We make prosthetic components and sell them from a catalogue to limb-fitting workshops. They ask us for a low carbon fibre prosthetic foot for smaller wearers with a long residual limb, where there is little room above the floor.

1. It carries a 110 kg wearer and gives back some push at toe-off.
2. Ankle-foot test: 1,530 N on heel and on toe for two million steps, then 3,760 N on each without breaking. The heel is tested on a plate tilted 15 degrees, the toe on one at 20.
3. At 1,530 N the heel gives at least 8 mm and the toe at least 15 mm.
4. It takes any four-screw receiver of the 30 mm modular leg system. The male head is 12 mm high and 18 mm across its flats at the top, with flats undercut by 14 degrees, over a spherical seat of 26.5 mm radius. The receiver's M8 set screws are tightened to 15 N m, and it tilts 7.5 degrees each way.
5. It goes into our size 22 and 23 foot shells. The room inside is 215 mm long, 68 mm wide at the ball and 46 mm at ankle and heel.
6. With the leg upright, it is at most 100 mm from the level under the ball to the top of the head.
7. It stands upright in a shoe with a 10 mm heel.
8. It weighs at most 400 g without the shell.
9. It is used outdoors, in rain and sweat, from -40 to +40 °C.
10. Workshops keep little stock, so one item must serve left and right. A fitter must be able to change worn parts with hex keys.
11. We need 1,000 a year, at a works cost of about 350 euros.
12. We are a machining and small-moulding shop. Carbon work goes to an outside bay that works by hand, so keep the number of carbon parts low.

---

Positions are from the point where the leg's axis meets the top of the forefoot spring, with x forward and z up.

**1. What the loads ask for**

The ball touches the ground 108 mm ahead of the leg's axis, the heel 42 mm behind it. A load on the ball therefore puts 1,530 × 0.108 = 165 N m on the ankle in walking, and 3,760 × 0.108 = 406 N m in the static test. The heel has less than half that lever, yet must still give 8 mm. The two ends need different springs.

**2. Two plates, no hinge**

- A hinged ankle with rubber stops needs a pin that stays tight in rain and grit. A stop 20 mm from the pin would take 406/0.02 = 20 kN, and rubber gives back little push.
- A single C-shaped blade has its bend about 30 mm behind the axis, so the ball load works on 138 mm. At 46 mm width it must be about 8 mm thick all round the bend to stay near 1,000 MPa. Heel and toe stiffness then cannot be set apart.
- Two separate carbon plates fit the height, and are the fewest carbon parts that let me tune each end. Everything is symmetric about the long upright plane, so one foot serves both sides.

**3. Getting from ankle to ball in little height**

The forefoot spring lies on a seat that falls 18 degrees forward, then curves to the ball. The heel spring starts level. An aluminium wedge fills the angle between them.

Bolting the heel spring straight to the forefoot spring would save the wedge. It would put two 5.5 mm holes where the forefoot spring is bent hard, leaving 32 of 43 mm: 1,200 × 43/32 = 1,610 MPa, before the holes concentrate it. The forefoot spring is therefore held only at its tail, by two M6 screws 33 mm behind the axis, measured along the seat.

**4. Taking the toe's moment off the clamp**

A 6 mm plate held only by the rear seat would bend over the seat's front edge, at least 115 mm behind the ball: 3,760 × 115/246 = 1,760 MPa. The laminate is taken at 1,400.

A TPU pad under the housing's nose moves the support forward as the toe rises. It is 0.3 mm oversize, so it stays on the spring and does not click.

At the pad's front edge a plain 6 mm plate still sees 3,760 × 92/246 = 1,410 MPa. A belly of extra tape makes the spring 8 mm thick there (section modulus 376 mm³), which gives 920 MPa. The edges keep their 6 mm.

The belly runs out 45 mm along the seat. That is now the weakest section: 3,760 × 67/256 = 980 MPa with the load on the ball, and 400 MPa in walking. The spring widens from 41 mm at the ankle to 60 at the ball.

On the 20 degree plate the load starts at the tip, and I can't count on it rolling back to the ball. A toe 2.3 mm thick would break: 3,760 × 24/50 = 1,800 MPa. The spring therefore thins only to 3 mm, which gives 3,760 × 24/82 = 1,100 MPa there. The same load passes 82 mm from the belly's end: 3,760 × 82/256 = 1,200 MPa.

**5. A heel that stiffens early**

The heel spring is 41 mm wide, 3.4 mm thick at the root and 2.2 at the tip. Alone it would see 1,530 × 62/79 = 1,200 MPa at the root at every step.

A second TPU pad hangs about 1.2 mm above it at the pad's front. Once the pad bears, the lever from its middle to the heel contact is 21 mm, on a section 3.4 mm thick: 1,530 × 21/79 = 410 MPa.

On the 15 degree plate the load starts on a longer lever, about 25 mm, and may stay there. A spring that had thinned to 2.9 mm at the pad's middle would break: 3,760 × 25/57 = 1,650 MPa. It therefore keeps the root's 3.4 mm as far as there, and thins behind: 3,760 × 25/79 = 1,190 MPa.

The wedge's underside curves up at 58 mm radius behind the root, to give the spring room. The heel screws sit 19 mm ahead of that curve. Even without the pad, walking would put only 95/0.019 = 5 kN on the two together, against about 12 kN of preload.

**6. A steel head in an aluminium ankle**

The set screws press on small areas, so the head is 420 stainless. A whole ankle housing in steel would add about 120 g and bring the foot to some 485 g. Titanium would meet the mass, but costs more to buy and to mill. So the housing is 7075-T6, with a steel insert.

The leg's weight goes through the housing's dome: 3,760 N on about 930 mm² is 4 MPa. The set screws bear under undercut flats and pull the insert up, with 4 × 9.4 × sin 14° = 9 kN, and perhaps 15 kN if greased. The insert therefore goes in from below and stops on an oblong foot, which also keeps the flats square. Its shoulder has about 130 mm², so 15 kN gives 115 MPa. A press-fitted shank, 20.55 mm in a 20.5 mm socket, takes the ankle's moment.

**7. Keeping carbon, aluminium and sweat apart**

Carbon corrodes aluminium when wet. Each laminate has a glass scrim on both faces and sealed edges, and the aluminium is anodised. Screws, sleeves and dowel go in with jointing compound. The wedge's pocket opens downward, its trough drains forward, and the insert's bore drains into a notch under the housing.

**8. Making 1,000 a year**

- Springs: prepreg laid up by hand and cured in matched dies, 2.5 mm oversize all round, then trimmed and drilled. Plies are dropped to make the taper.
- Housing and wedge: milled from bar and anodised. No casting tools are needed at this volume.
- Insert: turned, its foot and flats milled, hardened, its shank ground. A run-out below the shank clears the wheel.
- Pads: injection-moulded TPU, 95 Shore A, with barbed pegs moulded on, so they need no glue.
- Pressure plate under the heel spring: laser-cut 304 sheet, 2.5 mm, countersunk.
- Bought: two M6×20 cap screws, two M5×10 countersunk screws, one 4×14 mm dowel. There are no cables or hoses.

**9. Putting it together**

1. Press the insert up into the housing, wet with retaining compound, on a fixture that holds the flats square.
2. Press the front pad into the nose.
3. Press the dowel and the heel pad into the wedge.
4. Lay the forefoot spring on the wedge over the dowel, and the housing on top.
5. Tighten the M6 screws to 12 N m while the heel spring is still out of the way. They pass 13 mm of flange and spring and enter 7 mm of thread.
6. Put the heel spring over the wedge's two sleeves, add the plate, and tighten the M5 screws to 6 N m.

For service, the heel spring and its pad come free with a 3 mm key. The front pad and forefoot spring then need a 5 mm key.

**10. Check against the brief**

1. 110 kg wearer: 1,079 N, below the walking test load. Push at toe-off comes from the forefoot spring; to be tested.
2. Strength and life: by calculation both springs hold 3,760 N on the tilted plates, against the laminate's 1,400 MPa. Strength and the two million steps are to be tested. Please let nobody walk on this foot until both springs have passed your tests on those plates.
   - Toe: 980 MPa at 3,760 N on the ball, and 1,200 if the load stays at the tip on the 20 degree plate.
   - Heel: with the support at the pad's middle, 3,760 × 21/79 = 1,000 MPa, and 1,190 if the load stays at the back on the 15 degree plate.
   - Shear between plies at the rear clamp: estimated at 73 MPa at 3,760 N on the ball. At the tip, square to the 20 degree plate, that load passes 108 mm from the front pad's middle instead of 98: 73 × 108/98 = 80 MPa. Each cure must therefore prove 90.
3. Give at 1,530 N: estimated at 8.6 mm heel and 17 mm toe, to be tested. With 2.9 mm at the heel pad's middle and a 2.3 mm toe it would be 9.7 and 21. The heel's extra plies take about 11% off its bending: 9.7 × 0.89 = 8.6. The toe's take at most 4 mm, if the load stays at the tip: 21 − 4 = 17. The heel has only 0.6 mm to spare, so its pad may have to change after the test.
4. Receiver: the head is met, at 12 mm high and 18 mm across its flats, undercut by 14 degrees, over a seat of 26.5 mm radius. The housing is cut away for the rim at 7.5 degrees of tilt, but that isn't yet shown for any receiver: the largest rims on sale must be checked against the trench, 25.3 mm in radius, before release.
5. Shell: met, at 192 mm long, 60 mm at the ball and 41 mm at ankle and heel.
6. Height: met, at 86.5 mm.
7. Heel height: met. The heel stands 9.5 mm above the ball, and the receiver takes up the remaining 0.2 degrees.
8. Mass: met by estimate, at 365 g, which is 35 g under the limit. The first foot is to be weighed.
9. Wet and cold: drainage and separation are provided. Pad stiffness at -40 °C is to be tested.
10. One item for both sides, serviced with hex keys: met. The steel insert is not a service part.
11. Cost: not costed, so 350 euros isn't shown. Before release we need the carbon bay's price and capacity for 2,000 springs a year, and our own machining and moulding costs. Aluminium instead of titanium, one symmetric foot and glue-free pads serve it.
12. Carbon parts: met, with two.

One hazard stays open. The pressure plate is only 10.8 mm above a level floor, so a hard landing without shell and shoe can ground it. Please tell me whether anyone will use the foot bare; if so, the plate must sit higher.

design.py (build123d, millimetres) builds the pieces and their assembly, and ends with product, the parts list, where each made piece names the folder of its shop programs. Its other words: bodies: what moves as one, the first standing still; joins: how the copies of a body hold; order: each copy with the way it comes from, and how far; show: about six seconds of the product at work; bends: pressed aside as the other moves; part_of: the larger machine; limbs: a latch, tab or flap that bends as part of its piece; carries: the load of its use; yearly: how many are made in a year; spec: the ratings, loads, sizes and flows of such a product.

FILE: design.py
"""Low-profile carbon prosthetic foot: the structural module for shell sizes 22 and 23, left or right, without its shell.

Leg frame: x forward, z up the pyramid's axis, origin where that axis meets the seat of the forefoot spring.
Seat frame: the leg frame tipped forward by SEAT_SLOPE, so that the seat is its XY plane.
"""

from functools import cache
from math import acos, asin, atan2, cos, degrees, hypot, radians, sin, sqrt, tan

from build123d import *


# The stack
WIDTH = 41  # housing, wedge and the roots of both springs
HALF = WIDTH / 2
SEAT_SLOPE = 18
TAIL_TIP, TAIL_R, TAIL_FLANK_R = -46.4, 17.5, 69  # egg-shaped rear outline, in the seat frame
FAR = 200  # reach of a cut through everything

# Both springs are continuous-fibre carbon/epoxy prepreg, laid up by hand and cured in heated matched dies: 100 GPa and 1,400 MPa in bending.
LAMINATE = "carbon/epoxy prepreg"
# Plies from each face inward: cloth, degrees from the foot's axis, thickness. The clear glass parts the carbon from the metal
SKIN_PLIES = (("glass scrim", 0, 0.05), ("3K carbon twill", 0, 0.2), *6 * [("T700 carbon tape", 0, 0.15)], ("3K carbon twill", 45, 0.2))
CORE_PLY = ("T700 carbon tape", 0, 0.15)  # fills the rest, and is dropped ply by ply to make the taper. Where the heel spring is under 2.7 thick, some of the skins' tape is dropped too
BLANK_TRIM = 2.5  # cured this much wider all round, then trimmed, and edges and holes sealed with epoxy

# Forefoot spring, in the seat frame. A run is a length, or an arc (radius, degrees to the left).
KEEL_T = 6
KEEL_TOP = (19 - TAIL_TIP, (220, -16.3), (65, 38.3), 30)
KEEL_UNDER = (16 - TAIL_TIP, (270, -13.6), (70, 35.6), 32)  # tapers to 3 at the toe, which bears the whole static load at its tip
# Strips of core tape swell its underside into a belly, 8 thick under the limiter, where it is bent hardest. The edges keep their 6
BELLY_START, BELLY_FALL = (-25, -5.5), 4  # its sole comes out of the underside ahead of the clamp, and goes back in at the heel screws
BELLY_SOLE = (33, (100, 7), (320, -6))
BELLY_W, BELLY_FLANK = 29, 30  # across its sole; degrees
KEEL_WAIST = 27  # it widens from here, to 60 at the ball
KEEL_SIDE = ((170, 14.5), (130, -19), (40, -57))
KEEL_ROOT, KEEL_RANGE = 8, 11.2  # 26 mm at the toe. It bends all along from the clamp

# Heel spring, in the leg frame, from its front end back
HEEL_Z, HEEL_T = -26.2, 3.4
HEEL_FRONT, HEEL_FLAT, HEEL_CORNER_R = 50, 19, 1.5
HEEL_TOP = (HEEL_FRONT - HEEL_FLAT, (175, 18.4), (19, -36), 12)
HEEL_UNDER = (HEEL_FRONT - HEEL_FLAT, (175 - HEEL_T, 12.5), 19.3, (22.5, -30.1), 12)  # full thickness as far as the limiter's middle, then tapers to 2.2 at the tip
HEEL_TIP, HEEL_TIP_R, HEEL_FLANK_R = -51.6, 19.5, 34
HEEL_ROOT, HEEL_ROOT_Z, HEEL_RANGE = -6, -29.6, 17.3  # 13 mm at the tip. It bends all along from the wedge, and over its limiter

# Ankle housing. The dome is the seat of a standard four-screw pyramid receiver, and takes all of the leg's downward load.
DOME_Z, DOME_R, DOME_FLAT_D = 26.6, 26.5, 25
DOME_CENTRE_Z = DOME_Z - sqrt(DOME_R**2 - (DOME_FLAT_D / 2) ** 2)
TRENCH_Z, TRENCH_R = 18.5, 25.3  # room for the receiver's rim at 7.5 degrees of tilt
DOME_FOOT_R = sqrt(DOME_R**2 - (TRENCH_Z - DOME_CENTRE_Z) ** 2)
CREST_Z, CREST_BREAK = 21.5, 0.4
CREASE_TIP, CREASE_R, CREASE_TURN = -42.5, 12.8, 56  # line between the tail's two bevels, at the trench's level
CREASE_FLANK, CREASE_RUN, CREASE_LEDGE = (45, -20.7), 40, 0.2
BEVEL_DEPTH = 6
NOSE_X, NOSE_Z, NOSE_SLOPE = 1, 5.2, 6.5  # centre of the round nose; its underside at x = 0
GROOVE_Z, GROOVE_FLAT, GROOVE_R, GROOVE_DEPTH = 12.2, 2.6, 3, 2.2
NOTCH_X, NOTCH_Z, NOTCH_R = -1.7, 6.5, 3.7
NOTCH_REAR_FLARE, NOTCH_FRONT_FLARE, NOTCH_REAR_R, NOTCH_FRONT_R = 22, 14, 1.5, 3
RELIEF_X, RELIEF_R = -19, 250  # the seat curves away ahead of the clamp; in overload the spring rolls onto it, which lengthens the clamp

# Pyramid: standard male pyramid of the 30 mm modular leg system. Its origin is the middle of the dome's top.
HEAD_H, HEAD_FLATS, UNDERCUT, HEAD_BEVEL = 12, 18.2, 14, 1.3
NECK_FILLET, NECK_CORNER_R = 2, 0.7
BORE_D, BORE_BEVEL = 8.5, 0.4
SOCKET_D, COLLAR_PLAY, COLLAR_H = 20.5, 0.1, 1
COLLAR_D = SOCKET_D - COLLAR_PLAY  # also the head over its corners, which passes up through the socket
# The receiver touches it only with its set screws, which bear under the undercut flats and so draw it up, never down.
# It is pressed in from below. The long shank takes the ankle's moment, and the oblong foot the set screws' pull and the leg's twist
SHANK_D, SHANK_LEAD, SHANK_H = SOCKET_D + 0.05, 0.4, 15.8  # ground h6 in an H7 socket, and still tight when warm
RUN_OUT_D, RUN_OUT_R = 18.4, 1.5  # for the grinding wheel; round, as the foot bends here at each step
FOOT_L, FOOT_W, FOOT_R, FOOT_H, FOOT_PLAY = 26, 21.5, 9, 5, 0.2
FOOT_Z = DOME_Z - SHANK_H - FOOT_H
LEAD_IN = 0.3

# Wedge
FLANGE_T = 7
BOSS_Z, BOSS_BACK, BOSS_CORNER_R, BOSS_SIDE_X, BOSS_SIDE_R = -17.3, -28.2, 7, -12, 40
ROCKER_X, ROCKER_R, ROCKER_BLEND_R = 20, 58, 8.5  # the heel spring bears at the start of this arc, and bends up into the room behind
WEDGE_FRONT, FRONT_CORNER_R = 48.5, 3
SEAM = 0.3  # bevel along the forefoot spring
TROUGH_W, TROUGH_R, TROUGH_GAP = 28, 6, 0.2  # floor and coves, clear of the spring's belly; it drains forward
POCKET_X, POCKET_L, POCKET_W, POCKET_R, POCKET_Z = 3, 22, 29, 7, -15  # open downward, so it holds no water

# Polyurethane limiters, 95 Shore A. The front one takes most of the toe's moment off the clamp, and the rear one the heel's off the rocker
FRONT_PAD_X, FRONT_PAD_L, FRONT_PAD_W, FRONT_PAD_R, FRONT_PAD_TAPER = 9.8, 17.2, 30.5, 8, 7
HEEL_PAD_X, HEEL_PAD_L, HEEL_PAD_R, HEEL_PAD_TAPER = -20.8, 14, 3.5, 1
HEEL_PAD_W, HEEL_PAD_H = 19, 11.2  # at its middle; its front stands about 1 mm over the heel spring, which meets it early in each step
HEEL_PAD_CROWN_R, HEEL_PAD_SLOPE = 28, 2  # its sole is crowned across, and falls to the rear as the spring does
FRONT_PAD_SQUEEZE = 0.3  # it stays on the spring, and so does not click
PAD_EDGE_R = 1
FRONT_PAD_INSET = 1  # round the step that bears on the pyramid's foot
GATE_W, GATE_H = 6, 2.7  # a gate that feeds the thick pad while it shrinks
PEG_HOLE_D, PEG_H, PEG_END_GAP, FRONT_PEG_X, FRONT_PEG_Y, HEEL_PEG_Y = 5, 4, 0.5, 13, 10.5, 5  # two pegs a limiter
PEG_D, BARB_D, BARB_H, BARBS, PEG_TIP_D = 5.2, 5.6, 1.2, 2, 4.4  # their barbs bite in the hole
PEG_CORE_D, FRONT_CORE_H, HEEL_CORE_H = 2.4, 7, 11

# Fastenings. The clamp screws are tightened to 12 N m, the heel screws to 6. Shanks, sleeves and dowel go in wet with jointing compound, against sweat.
M6, M6_CLEAR, M6_TAP_DRILL, M6_CAP = 6, 6.4, 5, (10, 6, 5)  # heads: across, high, key
M5, M5_TAP_DRILL, M5_SUNK = 5, 4.2, (11.2, 3.1, 3)
CLAMP_X, CLAMP_Y, CLAMP_SCREW_L = -33, 7, 20  # seat frame. The screws enter 7.6 at most, of which their chamfer is 0.6
CLAMP_THREAD, CLAMP_DRILLED = 8.7, 10.2  # a bottoming tap, whose thread is full to 7.2
HEEL_SCREW_X, HEEL_SCREW_Y, HEEL_SCREW_L = 39, 7.5, 10  # far ahead of the rocker, which spares the plies; heads flush, tips clear of the forefoot spring
SLEEVE_D, SLEEVE_H, SLEEVE_HOLE_D = 8, 2, 8.3  # under the wedge's thin front: they lengthen the heel screws' threads and locate the heel spring
PLATE_L, PLATE_W, PLATE_R, PLATE_T, PLATE_HOLE_D = 20, 32, 6, 2.5, 7.7
DOWEL_D, DOWEL_PRESS_D, DOWEL_SLIP_D = 4, 3.98, 4.1
CLAMP_DOWEL_X, CLAMP_DOWEL_L, CLAMP_DOWEL_DEPTH = -41, 14, 5  # seat frame; behind the screws, where the spring is not bent

USER_KG = 110

SEAT = Plane.XY.rotated((0, SEAT_SLOPE, 0))
SEAT_SIDE = Plane((0, 0, 0), x_dir=SEAT.x_dir, z_dir=(0, -1, 0))
NOSE = Plane.XY.rotated((0, NOSE_SLOPE, 0)).move(Pos(0, 0, NOSE_Z))
CLAMP_HOLES = [(CLAMP_X, y) for y in (-CLAMP_Y, CLAMP_Y)]
HEEL_HOLES = [(HEEL_SCREW_X, y) for y in (-HEEL_SCREW_Y, HEEL_SCREW_Y)]
FRONT_PAD_Z, FRONT_PEG_Z = (NOSE_Z - x * tan(radians(NOSE_SLOPE)) for x in (FRONT_PAD_X, FRONT_PEG_X))
FRONT_PEGS = [(FRONT_PEG_X - FRONT_PAD_X, y, FRONT_PEG_Z - FRONT_PAD_Z) for y in (-FRONT_PEG_Y, FRONT_PEG_Y)]
HEEL_PEGS = [(0, y, 0) for y in (-HEEL_PEG_Y, HEEL_PEG_Y)]
FLANGE_Z = -KEEL_T - FLANGE_T


# Curves that several pieces share


def trace(start, heading, *runs):
    """A smooth chain of straights and arcs."""
    at, way = Vector(start), Vector(1, 0).rotate(Axis.Z, heading)
    with BuildLine() as chain:
        for run in runs:
            edge = JernArc(at, way, *run) if isinstance(run, tuple) else Line(at, at + way * run)
            at, way = edge @ 1, edge % 1
    return Wire(chain.edges())


def between(first, second):
    """The face between two chains that run the same way."""
    with BuildSketch() as sketch:
        with BuildLine():
            add([first, second])
            for end in (0, 1):
                if (first @ end - second @ end).length > 1e-6:
                    Line(first @ end, second @ end)
        make_face()
    return sketch.face()


def symmetric(side):
    """The plan whose left edge is this chain."""
    return between(side, side.mirror(Plane.XZ))


def egg(tip, tip_r, flank_r, front):
    """Left edge of a rear end: a round tip, a flank, and the straight side up to front."""
    turn = asin((flank_r - HALF) / (flank_r - tip_r))
    side_from = tip + tip_r + (flank_r - tip_r) * cos(turn)
    return trace((tip, 0), 90, (tip_r, -degrees(turn)), (flank_r, degrees(turn) - 90), front - side_from)


def tail_plan(front):
    return symmetric(egg(TAIL_TIP, TAIL_R, TAIL_FLANK_R, front))


def keel_faces():
    return trace((TAIL_TIP, 0), 0, *KEEL_TOP), trace((TAIL_TIP, -KEEL_T), 0, *KEEL_UNDER)


def belly_sole(under=0):
    """Side view of the belly's sole, or of a line so far under it."""
    return trace((BELLY_START[0], BELLY_START[1] - under), -BELLY_FALL, *BELLY_SOLE)


def across(path):
    """The plane square to the start of a path that lies in XZ, with its y upward."""
    return Plane(path @ 0, x_dir=(0, 1, 0), z_dir=path % 0)


def keel_belly():
    """The belly, with its flanks run on into the middle of the spring"""
    sole, rise = Plane.XZ * belly_sole(), KEEL_T / 2
    half, flank = BELLY_W / 2, rise / tan(radians(BELLY_FLANK))
    with BuildPart() as belly:
        with BuildSketch(across(sole)):
            Polygon((-half, 0), (half, 0), (half + flank, rise), (-half - flank, rise), align=None)
        sweep(path=sole)
    return belly.part


def keel_plan():
    side = trace((KEEL_WAIST, HALF), 0, *KEEL_SIDE)
    way = side % 1
    toe = trace(side @ 1, degrees(atan2(way.Y, way.X)), ((side @ 1).Y / way.X, -degrees(asin(way.X))))
    return symmetric(Wire([*egg(TAIL_TIP, TAIL_R, TAIL_FLANK_R, KEEL_WAIST).edges(), *side.edges(), *toe.edges()]))


def heel_faces():
    return trace((HEEL_FRONT, HEEL_Z), 180, *HEEL_TOP), trace((HEEL_FRONT, HEEL_Z - HEEL_T), 180, *HEEL_UNDER)


def heel_plan():
    with BuildSketch() as plan:
        add(symmetric(egg(HEEL_TIP, HEEL_TIP_R, HEEL_FLANK_R, HEEL_FRONT)))
        fillet(plan.vertices().group_by(Axis.X)[-1], HEEL_CORNER_R)
    return plan.face()


def crease(out=0):
    """Left edge of the tail's bevel, so far outside the crease."""
    return trace((CREASE_TIP - out, 0), 90, (CREASE_R + out, -CREASE_TURN), (CREASE_FLANK[0] + out, CREASE_FLANK[1]), CREASE_RUN)


def nose_plan(inset=0):
    return symmetric(trace((NOSE_X + HALF - inset, 0), 90, (HALF - inset, 90), NOSE_X - TAIL_TIP + KEEL_T))


def housing_underside():
    """Side view of all that is cut from under the housing: seat, relief, notch and nose."""
    seat = trace((TAIL_TIP - KEEL_T, 0), 0, RELIEF_X - TAIL_TIP + KEEL_T, (RELIEF_R, degrees(WIDTH / RELIEF_R))).rotate(Axis.Z, -SEAT_SLOPE)
    nose = trace((0, NOSE_Z), -NOSE_SLOPE, WIDTH)
    rear = Vector(-NOTCH_R, 0).rotate(Axis.Z, -NOTCH_REAR_FLARE) + Vector(NOTCH_X, NOTCH_Z)
    notch_from = rear + Vector(0, -HALF).rotate(Axis.Z, -NOTCH_REAR_FLARE)
    notch = trace(notch_from, 90 - NOTCH_REAR_FLARE, HALF, (NOTCH_R, NOTCH_REAR_FLARE + NOTCH_FRONT_FLARE - 180), HALF)
    with BuildSketch() as side:
        for edge in (seat, nose, notch):
            add(between(edge, trace(((edge @ 0).X, -WIDTH), 0, (edge @ 1 - edge @ 0).X)))
        for x, r in ((NOTCH_X - NOTCH_R, NOTCH_REAR_R), (NOTCH_X + NOTCH_R, NOTCH_FRONT_R)):
            fillet(side.vertices().sort_by_distance((x, NOSE_Z - 2))[0], r)
    return side.face()


def wedge_underside():
    """Side view of the wedge's underside, front to back: heel seat, rocker and boss."""
    turn = degrees(acos(1 - (BOSS_Z - HEEL_Z) / (ROCKER_R + ROCKER_BLEND_R)))
    boss_front = ROCKER_X - (ROCKER_R + ROCKER_BLEND_R) * sin(radians(turn))
    return trace((WEDGE_FRONT, HEEL_Z), 180, WEDGE_FRONT - ROCKER_X, (ROCKER_R, -turn), (ROCKER_BLEND_R, turn), boss_front - BOSS_BACK)


def boss_plan():
    turn = degrees(asin((BOSS_SIDE_X - BOSS_BACK - BOSS_CORNER_R) / (BOSS_SIDE_R - BOSS_CORNER_R)))
    side = trace((WEDGE_FRONT, HALF), 180, WEDGE_FRONT - BOSS_SIDE_X, (BOSS_SIDE_R, turn), (BOSS_CORNER_R, 90 - turn))
    with BuildSketch() as plan:
        add(symmetric(side))
        fillet(plan.vertices().group_by(Axis.X)[-1], FRONT_CORNER_R)
    return plan.face()


def bed_rim(wedge):
    """The edge round the two faces of the wedge that the forefoot spring lies on."""
    flat, curved = wedge.faces().filter_by(lambda face: face.normal_at().Z > 0.5).sort_by(lambda face: face.bounding_box().size.Y)[-2:]
    return Wire.combine(set(flat.outer_wire().edges()) ^ set(curved.outer_wire().edges())).sort_by(SortBy.LENGTH)[-1]


def pyramid_flank():
    """Section of one flat, from the collar's top in to the neck and up past the head."""
    foot = HEAD_FLATS / 2 - HEAD_H * tan(radians(UNDERCUT))
    fillet_from = foot + NECK_FILLET / tan(radians(90 - UNDERCUT) / 2)
    return trace((SOCKET_D, 0), 180, SOCKET_D - fillet_from, (NECK_FILLET, -90 - UNDERCUT), HEAD_H)


def foot_plan(out=0):
    """The pyramid's foot, so much larger all round."""
    with BuildSketch() as plan:
        RectangleRounded(FOOT_L + 2 * out, FOOT_W + 2 * out, FOOT_R + out)
    return plan.face()


def neck_half():
    return pyramid_flank().bounding_box().min.X


def lead_in(d, size=LEAD_IN):
    """Chamfer for the mouth of a hole, whose metal lies below z = 0."""
    return Solid.make_cone(d / 2 - size, d / 2 + size, 2 * size, Plane.XY.offset(-2 * size))


# Pieces


@cache
def make_housing():
    with BuildPart() as housing:
        # Tail with its two bevels, and the ledge between them
        crest_out = TRENCH_Z - CREST_Z - CREASE_LEDGE
        for levels in (((TRENCH_Z - BEVEL_DEPTH, BEVEL_DEPTH), (TRENCH_Z, 0)), ((TRENCH_Z, -CREASE_LEDGE), (CREST_Z, crest_out))):
            loft([Pos(0, 0, z) * symmetric(crease(out)) for z, out in levels], ruled=True)
        with BuildSketch(Plane.XY.offset(TRENCH_Z - BEVEL_DEPTH)):
            add(symmetric(crease(BEVEL_DEPTH)))
        extrude(amount=-TRENCH_Z)
        # Trench round the dome
        with BuildSketch(Plane.XZ):
            Polygon((0, TRENCH_Z), (TRENCH_R, TRENCH_Z), (TRENCH_R, CREST_Z - CREST_BREAK), (TRENCH_R + 2 * CREST_BREAK, CREST_Z + CREST_BREAK), (0, CREST_Z + CREST_BREAK), align=None)
        revolve(axis=Axis.Z, mode=Mode.SUBTRACT)
        # Dome
        with BuildSketch(Plane.XZ):
            with BuildLine():
                RadiusArc((DOME_FLAT_D / 2, DOME_Z), (DOME_FOOT_R, TRENCH_Z), DOME_R)
                Polyline((DOME_FOOT_R, TRENCH_Z), (DOME_FOOT_R, 0), (0, 0), (0, DOME_Z), (DOME_FLAT_D / 2, DOME_Z))
            make_face()
        revolve(axis=Axis.Z)
        # Walls: upright round the nose, square to the seat round the tail
        extrude(nose_plan(), FAR, both=True, mode=Mode.INTERSECT)
        extrude(SEAT * tail_plan(FAR), FAR, both=True, mode=Mode.INTERSECT)
        # Groove along both sides and round the nose
        groove_y = HALF - GROOVE_DEPTH + GROOVE_R
        with BuildSketch(Plane.YZ.offset(TAIL_TIP)):
            with Locations((groove_y + GROOVE_R, GROOVE_Z)):
                RectangleRounded(4 * GROOVE_R, GROOVE_FLAT + 2 * GROOVE_R, GROOVE_R)
        sweep(path=trace((TAIL_TIP, groove_y, GROOVE_Z), 0, NOSE_X - TAIL_TIP, (groove_y, -180), NOSE_X - TAIL_TIP), mode=Mode.SUBTRACT)
        extrude(Plane.XZ * housing_underside(), WIDTH, both=True, mode=Mode.SUBTRACT)
        # Socket for the pyramid's shank, and pocket for its foot
        with Locations((0, 0, DOME_Z)):
            Hole(SOCKET_D / 2, DOME_Z)
            add(lead_in(SOCKET_D), mode=Mode.SUBTRACT)
        with BuildSketch(Plane.XY.offset(FOOT_Z + FOOT_H)):
            add(foot_plan(FOOT_PLAY / 2))
        extrude(amount=-DOME_Z, mode=Mode.SUBTRACT)
        add(Pos(0, 0, FOOT_Z + FOOT_H) * Rot(180, 0, 0) * lead_in(SOCKET_D), mode=Mode.SUBTRACT)
        # Holes for the limiter's pegs
        with BuildSketch(Plane.XY.offset(FRONT_PEG_Z + PEG_H + PEG_END_GAP)):
            with Locations((FRONT_PEG_X, -FRONT_PEG_Y), (FRONT_PEG_X, FRONT_PEG_Y)):
                Circle(PEG_HOLE_D / 2)
        extrude(amount=-2 * PEG_H, mode=Mode.SUBTRACT)
        # Blind M6 threads and the dowel hole in the seat
        for places, d, depth in ((CLAMP_HOLES, M6, CLAMP_THREAD), (CLAMP_HOLES, M6_TAP_DRILL, CLAMP_DRILLED), ([(CLAMP_DOWEL_X, 0)], DOWEL_SLIP_D, CLAMP_DOWEL_DEPTH)):
            with BuildSketch(SEAT):
                with Locations(*places):
                    Circle(d / 2)
            extrude(amount=depth, mode=Mode.SUBTRACT)
        add(SEAT * Pos(CLAMP_DOWEL_X, 0) * Rot(180, 0, 0) * lead_in(DOWEL_SLIP_D), mode=Mode.SUBTRACT)
    return housing.part


@cache
def make_pyramid():
    r, shank, hollow = COLLAR_D / 2, SHANK_D / 2, RUN_OUT_D / 2 + RUN_OUT_R
    with BuildPart() as pyramid:
        # Head, collar and shank
        with BuildSketch(Plane.XZ):
            with BuildLine():
                run_out = CenterArc((hollow, RUN_OUT_R - SHANK_H), RUN_OUT_R, 270, degrees(asin((hollow - shank) / RUN_OUT_R)) - 180)
                Polyline(run_out @ 1, (shank, -COLLAR_H - SHANK_LEAD), (r, -COLLAR_H), (r, HEAD_H - HEAD_BEVEL), (r - HEAD_BEVEL, HEAD_H),
                         (0, HEAD_H), (0, -SHANK_H), run_out @ 0)
            make_face()
        revolve(axis=Axis.Z)
        # Foot
        with BuildSketch(Plane.XY.offset(-SHANK_H)):
            add(foot_plan())
        extrude(amount=-FOOT_H)
        # Plain bore, which drains into the notch
        with Locations((0, 0, HEAD_H)):
            CounterSinkHole(BORE_D / 2, BORE_D / 2 + BORE_BEVEL, counter_sink_angle=90)
        # Four undercut flats with round corners
        flank = pyramid_flank()
        neck = 2 * neck_half()
        with BuildSketch(Plane.XZ):
            add(between(flank, trace((SOCKET_D, 0), 90, (flank @ 1).Y)))
        side = (neck - 2 * NECK_CORNER_R, (NECK_CORNER_R, 90))
        sweep(path=trace((neck / 2, 0), 90, side[0] / 2, side[1], *side * 3, side[0] / 2), mode=Mode.SUBTRACT)
    return pyramid.part


@cache
def make_forefoot_spring():
    """In the seat frame. Its edge is cut square to the seat all round."""
    belly = keel_belly()
    with BuildPart() as spring:
        extrude(Plane.XZ * between(*keel_faces()), FAR, both=True)
        add(belly)
        extrude(keel_plan(), FAR, both=True, mode=Mode.INTERSECT)
        with Locations(*CLAMP_HOLES):
            Hole(M6_CLEAR / 2)
        with Locations((CLAMP_DOWEL_X, 0)):
            Hole(DOWEL_SLIP_D / 2)
    return spring.part


@cache
def make_heel_spring():
    with BuildPart() as spring:
        extrude(Plane.XZ * between(*heel_faces()), FAR, both=True)
        extrude(heel_plan(), FAR, both=True, mode=Mode.INTERSECT)
        with Locations(*HEEL_HOLES):
            Hole(SLEEVE_HOLE_D / 2, FAR)
    return spring.part


@cache
def make_wedge():
    with BuildPart() as wedge:
        # Body: heel seat, rocker and boss
        extrude(Plane.XZ * between(wedge_underside(), trace((WEDGE_FRONT, HALF), 180, WEDGE_FRONT - BOSS_BACK)), WIDTH, both=True)
        extrude(boss_plan(), FAR, both=True, mode=Mode.INTERSECT)
        # Flange of the rear clamp
        with BuildSketch(SEAT.offset(FLANGE_Z)):
            add(tail_plan(0))
        extrude(amount=-FLANGE_Z)
        # Its top follows the forefoot spring
        extrude(SEAT_SIDE * between(keel_faces()[1], trace((TAIL_TIP, FAR), 0, FAR)), WIDTH, both=True, mode=Mode.SUBTRACT)
        chamfer(bed_rim(wedge.part).edges(), SEAM)
        # Trough for the spring's belly
        floor = SEAT_SIDE * belly_sole(TROUGH_GAP)
        with BuildSketch(across(floor)):
            SlotOverall(TROUGH_W + 2 * TROUGH_R, 2 * TROUGH_R, align=(Align.CENTER, Align.MIN))
        sweep(path=floor, mode=Mode.SUBTRACT)
        # Lightening pocket
        with BuildSketch(Plane.XY.offset(POCKET_Z)):
            with Locations((POCKET_X, 0)):
                RectangleRounded(POCKET_L, POCKET_W, POCKET_R)
        extrude(amount=HEEL_Z, mode=Mode.SUBTRACT)
        # Holes of the rear clamp
        with Locations(SEAT.offset(-KEEL_T)):
            with Locations(*CLAMP_HOLES):
                Hole(M6_CLEAR / 2, FLANGE_T + 1)
            with Locations((CLAMP_DOWEL_X, 0)):
                Hole(DOWEL_PRESS_D / 2, CLAMP_DOWEL_DEPTH)
                add(lead_in(DOWEL_PRESS_D), mode=Mode.SUBTRACT)
        # Sleeves and M5 threads for the heel spring
        with BuildSketch(Plane.XY.offset(HEEL_Z)):
            with Locations(*HEEL_HOLES):
                Circle(SLEEVE_D / 2)
        extrude(amount=-SLEEVE_H)
        chamfer(wedge.edges().group_by(Axis.Z)[0], LEAD_IN)
        with Locations(*HEEL_HOLES):
            Hole(M5 / 2, FAR)
        # Holes for the limiter's pegs
        with BuildSketch(Plane.XY.offset(BOSS_Z)):
            with Locations((HEEL_PAD_X, 0)), Locations(*HEEL_PEGS):
                Circle(PEG_HOLE_D / 2)
        extrude(amount=PEG_H + PEG_END_GAP, mode=Mode.SUBTRACT)
    return wedge.part


def peg():
    r, foot = PEG_D / 2, PEG_H - BARBS * BARB_H
    barbs = [corner for k in range(BARBS) for corner in ((r, foot + k * BARB_H), (BARB_D / 2, foot + k * BARB_H))]
    with BuildPart() as part:
        with BuildSketch(Plane.XZ):
            Polygon((0, -1), (r, -1), *barbs, (PEG_TIP_D / 2, PEG_H), (0, PEG_H), align=None)
        revolve(axis=Axis.Z)
    return part.part


def limiter(length, width, corner, taper, top, bottom, pegs, cored, crown=None):
    """A tapered pad between two planes, which hangs by two barbed pegs. crown: the radius across its sole."""
    with BuildPart() as pad:
        with BuildSketch(Plane.XY.offset(PEG_H / 2)):
            RectangleRounded(length, width, corner)
        extrude(amount=-width, taper=taper)
        split(bisect_by=top, keep=Keep.BOTTOM)
        if crown:
            with BuildSketch(Plane(bottom.offset(crown).origin, x_dir=bottom.z_dir, z_dir=bottom.x_dir)):
                Circle(crown)
            extrude(amount=length, both=True, mode=Mode.INTERSECT)
        else:
            split(bisect_by=bottom, keep=Keep.TOP)
        fillet(pad.faces().sort_by(Axis.Z)[0].edges(), PAD_EDGE_R)
        barbed = peg()
        with Locations(*pegs):
            add(barbed)
        # The pegs are cored, to give as they go in
        with BuildSketch(*(Plane((x, y, z + PEG_H)) for x, y, z in pegs)):
            Circle(PEG_CORE_D / 2)
        extrude(amount=-cored, taper=1, mode=Mode.SUBTRACT)
    return pad.part


@cache
def make_front_bumper():
    to_pad = Pos(-FRONT_PAD_X, 0, -FRONT_PAD_Z)
    top, bottom = Plane(to_pad * NOSE.location), Plane(to_pad * SEAT.location).offset(-FRONT_PAD_SQUEEZE)
    pad = limiter(FRONT_PAD_L, FRONT_PAD_W, FRONT_PAD_R, FRONT_PAD_TAPER, top, bottom, FRONT_PEGS, FRONT_CORE_H)
    with BuildPart() as bumper:
        add(pad)
        # Step that bears on the pyramid's foot
        with BuildSketch(Plane.XY.offset(FOOT_Z - FRONT_PAD_Z)):
            RectangleRounded(FRONT_PAD_L - 2 * FRONT_PAD_INSET, FRONT_PAD_W - 2 * FRONT_PAD_INSET, FRONT_PAD_R - FRONT_PAD_INSET)
            add(Pos(-FRONT_PAD_X, 0) * foot_plan(-FRONT_PAD_INSET), mode=Mode.INTERSECT)
        extrude(amount=-PEG_H)
        # Land on its back, where the gate is cut off
        with BuildSketch(Plane(pad.edges().sort_by(Axis.X)[0].center(), x_dir=top.x_dir, z_dir=top.z_dir)):
            Rectangle(GATE_H, GATE_W, align=(Align.MIN, Align.CENTER))
        extrude(amount=GATE_H, dir=(0, 0, -1))
    return bumper.part


@cache
def make_heel_bumper():
    sole = Plane.XY.offset(-HEEL_PAD_H).rotated((0, -HEEL_PAD_SLOPE, 0))
    return limiter(HEEL_PAD_L, HEEL_PAD_W, HEEL_PAD_R, HEEL_PAD_TAPER, Plane.XY, sole, HEEL_PEGS, HEEL_CORE_H, HEEL_PAD_CROWN_R)


@cache
def make_pressure_plate():
    """Spreads the heel screws' load over the laminate, and takes their heads"""
    with BuildPart() as plate:
        with BuildSketch():
            RectangleRounded(PLATE_L, PLATE_W, PLATE_R)
        extrude(amount=PLATE_T)
        with Locations(*(Pos(0, y) * Rot(180, 0, 0) for _, y in HEEL_HOLES)):
            CounterSinkHole(PLATE_HOLE_D / 2, M5_SUNK[0] / 2, counter_sink_angle=90)
    return plate.part


def screw(d, length, head_d, head_h, key, sunk=False):
    head = [(d / 2, -head_h), (head_d / 2, 0)] if sunk else [(d / 2, 0), (head_d / 2, 0), (head_d / 2, 0.9 * head_h), (0.45 * head_d, head_h)]
    top = head[-1][1]
    with BuildPart() as part:
        with BuildSketch(Plane.XZ):
            Polygon((0, top), (0, -length), (0.4 * d, -length), (d / 2, 0.1 * d - length), *head, align=None)
        revolve(axis=Axis.Z)
        with BuildSketch(Plane.XY.offset(top)):
            RegularPolygon(key / 2, 6, major_radius=False)
        extrude(amount=-0.55 * head_h, mode=Mode.SUBTRACT)
    return part.part


def make_clamp_screw():
    return screw(M6, CLAMP_SCREW_L, *M6_CAP)


def make_heel_screw():
    return screw(M5, HEEL_SCREW_L, *M5_SUNK, sunk=True)


def dowel(length):
    with BuildPart() as pin:
        Cylinder(DOWEL_D / 2, length, align=(Align.CENTER, Align.CENTER, Align.MIN))
        chamfer(pin.edges().filter_by(GeomType.CIRCLE), 0.4)
    return pin.part


def make_clamp_dowel():
    return dowel(CLAMP_DOWEL_L)


def stance():
    """The leg frame when heel and ball stand on a level floor: the pyramid leans back by the 10 mm that a shoe's heel makes up."""
    ball, heel = (SEAT_SIDE * keel_faces()[1]).edges()[2], (Plane.XZ * heel_faces()[1]).edges().sort_by(Axis.X)[1]
    span = ball.arc_center - heel.arc_center
    lean = asin((ball.radius - heel.radius) / hypot(span.X, span.Z)) - atan2(span.Z, span.X)
    return Pos(0, 0, heel.radius - heel.arc_center.X * sin(lean) - heel.arc_center.Z * cos(lean)) * Rot(0, -degrees(lean), 0)


ON_LEG = stance()
ON_SEAT = ON_LEG * SEAT.location
UPWARD = Rot(180, 0, 0)

if __name__ == "__main__":
    clamp_screw, heel_screw = make_clamp_screw(), make_heel_screw()
    assembly = Compound(children=[
        ON_LEG * make_housing(),  # Ankle housing-1
        ON_LEG * Pos(0, 0, DOME_Z) * make_pyramid(),  # Pyramid-1
        ON_LEG * Pos(FRONT_PAD_X, 0, FRONT_PAD_Z) * make_front_bumper(),  # Front bumper-1
        ON_SEAT * make_forefoot_spring(),  # Forefoot spring-1
        ON_LEG * make_wedge(),  # Wedge-1
        ON_SEAT * Pos(CLAMP_DOWEL_X, 0, -(KEEL_T + CLAMP_DOWEL_L) / 2) * make_clamp_dowel(),  # Clamp dowel-1
        *[ON_SEAT * Pos(x, y, FLANGE_Z) * UPWARD * clamp_screw for x, y in CLAMP_HOLES],  # Clamp screw
        ON_LEG * Pos(HEEL_PAD_X, 0, BOSS_Z) * make_heel_bumper(),  # Heel bumper-1
        ON_LEG * make_heel_spring(),  # Heel spring-1
        ON_LEG * Pos(HEEL_SCREW_X, 0, HEEL_Z - HEEL_T - PLATE_T) * make_pressure_plate(),  # Pressure plate-1
        *[ON_LEG * Pos(x, y, HEEL_Z - HEEL_T - PLATE_T) * UPWARD * heel_screw for x, y in HEEL_HOLES],  # Heel screw
    ])


def point(frame, x, z):
    return list((frame * Pos(x, 0, z)).position)


def way(frame, sign):
    return list(Plane(frame).z_dir * sign)


product = {
    "name": "Carbon prosthetic foot",
    "yearly": 1000,
    "part_of": "lower-limb prosthesis",
    "pieces": {
        "Ankle housing": {"folder": "housing", "material": "aluminium 7075-T6", "finish": "#242226 anodised"},
        "Pyramid": {"folder": "pyramid", "material": "stainless steel 420", "finish": "stainless steel"},
        "Forefoot spring": {"folder": "forefoot_spring", "material": LAMINATE, "finish": "#33312d plastic"},
        "Heel spring": {"folder": "heel_spring", "material": LAMINATE, "finish": "#33312d plastic"},
        "Wedge": {"folder": "wedge", "material": "aluminium 7075-T6", "finish": "#3f3739 anodised"},
        "Front bumper": {"folder": "front_bumper", "material": "TPU", "finish": "#c9c7bd plastic"},
        "Heel bumper": {"folder": "heel_bumper", "material": "TPU", "finish": "#c9c7bd plastic"},
        "Pressure plate": {"folder": "pressure_plate", "material": "stainless steel 304", "finish": "stainless steel"},
        "Clamp screw": {"bought": f"ISO4762 M6x{CLAMP_SCREW_L}, class 12.9, black zinc flake, thread lock"},
        "Heel screw": {"bought": f"ISO10642 M5x{HEEL_SCREW_L}, class 10.9, black zinc flake, thread lock"},
        "Clamp dowel": {"bought": f"ISO2338 {DOWEL_D}x{CLAMP_DOWEL_L}", "material": "stainless steel 303", "finish": "stainless steel"},
    },
    "bodies": {"foot": []},
    "joins": [
        ["Pyramid-1", "Ankle housing-1", "press"],  # on a fixture that holds the flats square, wet with retaining compound, which seals the socket
        ["Front bumper-1", "Ankle housing-1", "press"],
        ["Heel bumper-1", "Wedge-1", "press"],
        ["Clamp dowel-1", "Wedge-1", "press"],
    ],
    "limbs": [
        {"name": "forefoot", "of": "Forefoot spring-1", "box": [[KEEL_ROOT, -WIDTH, -HALF], [FAR, WIDTH, HALF]],
         "at": point(ON_SEAT, KEEL_ROOT, -KEEL_T / 2), "axis": [0, -1, 0], "range": [0, KEEL_RANGE]},
        {"name": "heel", "of": "Heel spring-1", "box": [[HEEL_TIP - 1, -WIDTH, HEEL_Z - HALF], [HEEL_ROOT, WIDTH, HEEL_Z + 1]],
         "at": point(ON_LEG, HEEL_ROOT, HEEL_ROOT_Z), "axis": [0, 1, 0], "range": [0, HEEL_RANGE]},
    ],
    "bends": [["Front bumper-1", "Forefoot spring-1"], ["Heel bumper-1", "Heel spring-1"]],
    "order": [
        {"group": "ankle", "steps": [
            {"put": ["Ankle housing-1"]},
            {"put": ["Pyramid-1"], "from": way(ON_LEG, -1), "travel": 45},
            {"put": ["Front bumper-1"], "from": way(ON_LEG, -1), "travel": 12},
        ]},
        {"put": ["Wedge-1"]},
        {"put": ["Clamp dowel-1"], "from": way(ON_SEAT, 1), "travel": 15},
        {"put": ["Heel bumper-1"], "from": way(ON_LEG, -1), "travel": 15},
        {"put": ["Forefoot spring-1"], "from": way(ON_SEAT, 1), "travel": 25},
        {"put": ["@ankle"], "from": way(ON_SEAT, 1), "travel": 25},
        {"put": ["Clamp screw-1", "Clamp screw-2"], "from": way(ON_SEAT, -1), "travel": 35},
        {"put": ["Heel spring-1"], "from": way(ON_LEG, -1), "travel": 25},
        {"put": ["Pressure plate-1"], "from": way(ON_LEG, -1), "travel": 20},
        {"put": ["Heel screw-1", "Heel screw-2"], "from": way(ON_LEG, -1), "travel": 25},
    ],
    "show": 2 * [
        {"move": {"heel": HEEL_RANGE}, "seconds": 0.7},
        {"move": {"heel": HEEL_RANGE / 3, "forefoot": KEEL_RANGE / 3}, "seconds": 0.7},
        {"move": {"heel": 0, "forefoot": KEEL_RANGE}, "seconds": 0.9},
        {"move": {"forefoot": 0}, "seconds": 0.7},
    ],
    "carries": [{"on": ["Ankle housing-1"], "newtons": round(9.81 * USER_KG)}],
    "spec": {"grams": 365, "use": "outdoor, wet", "celsius": [-40, 40]},
}
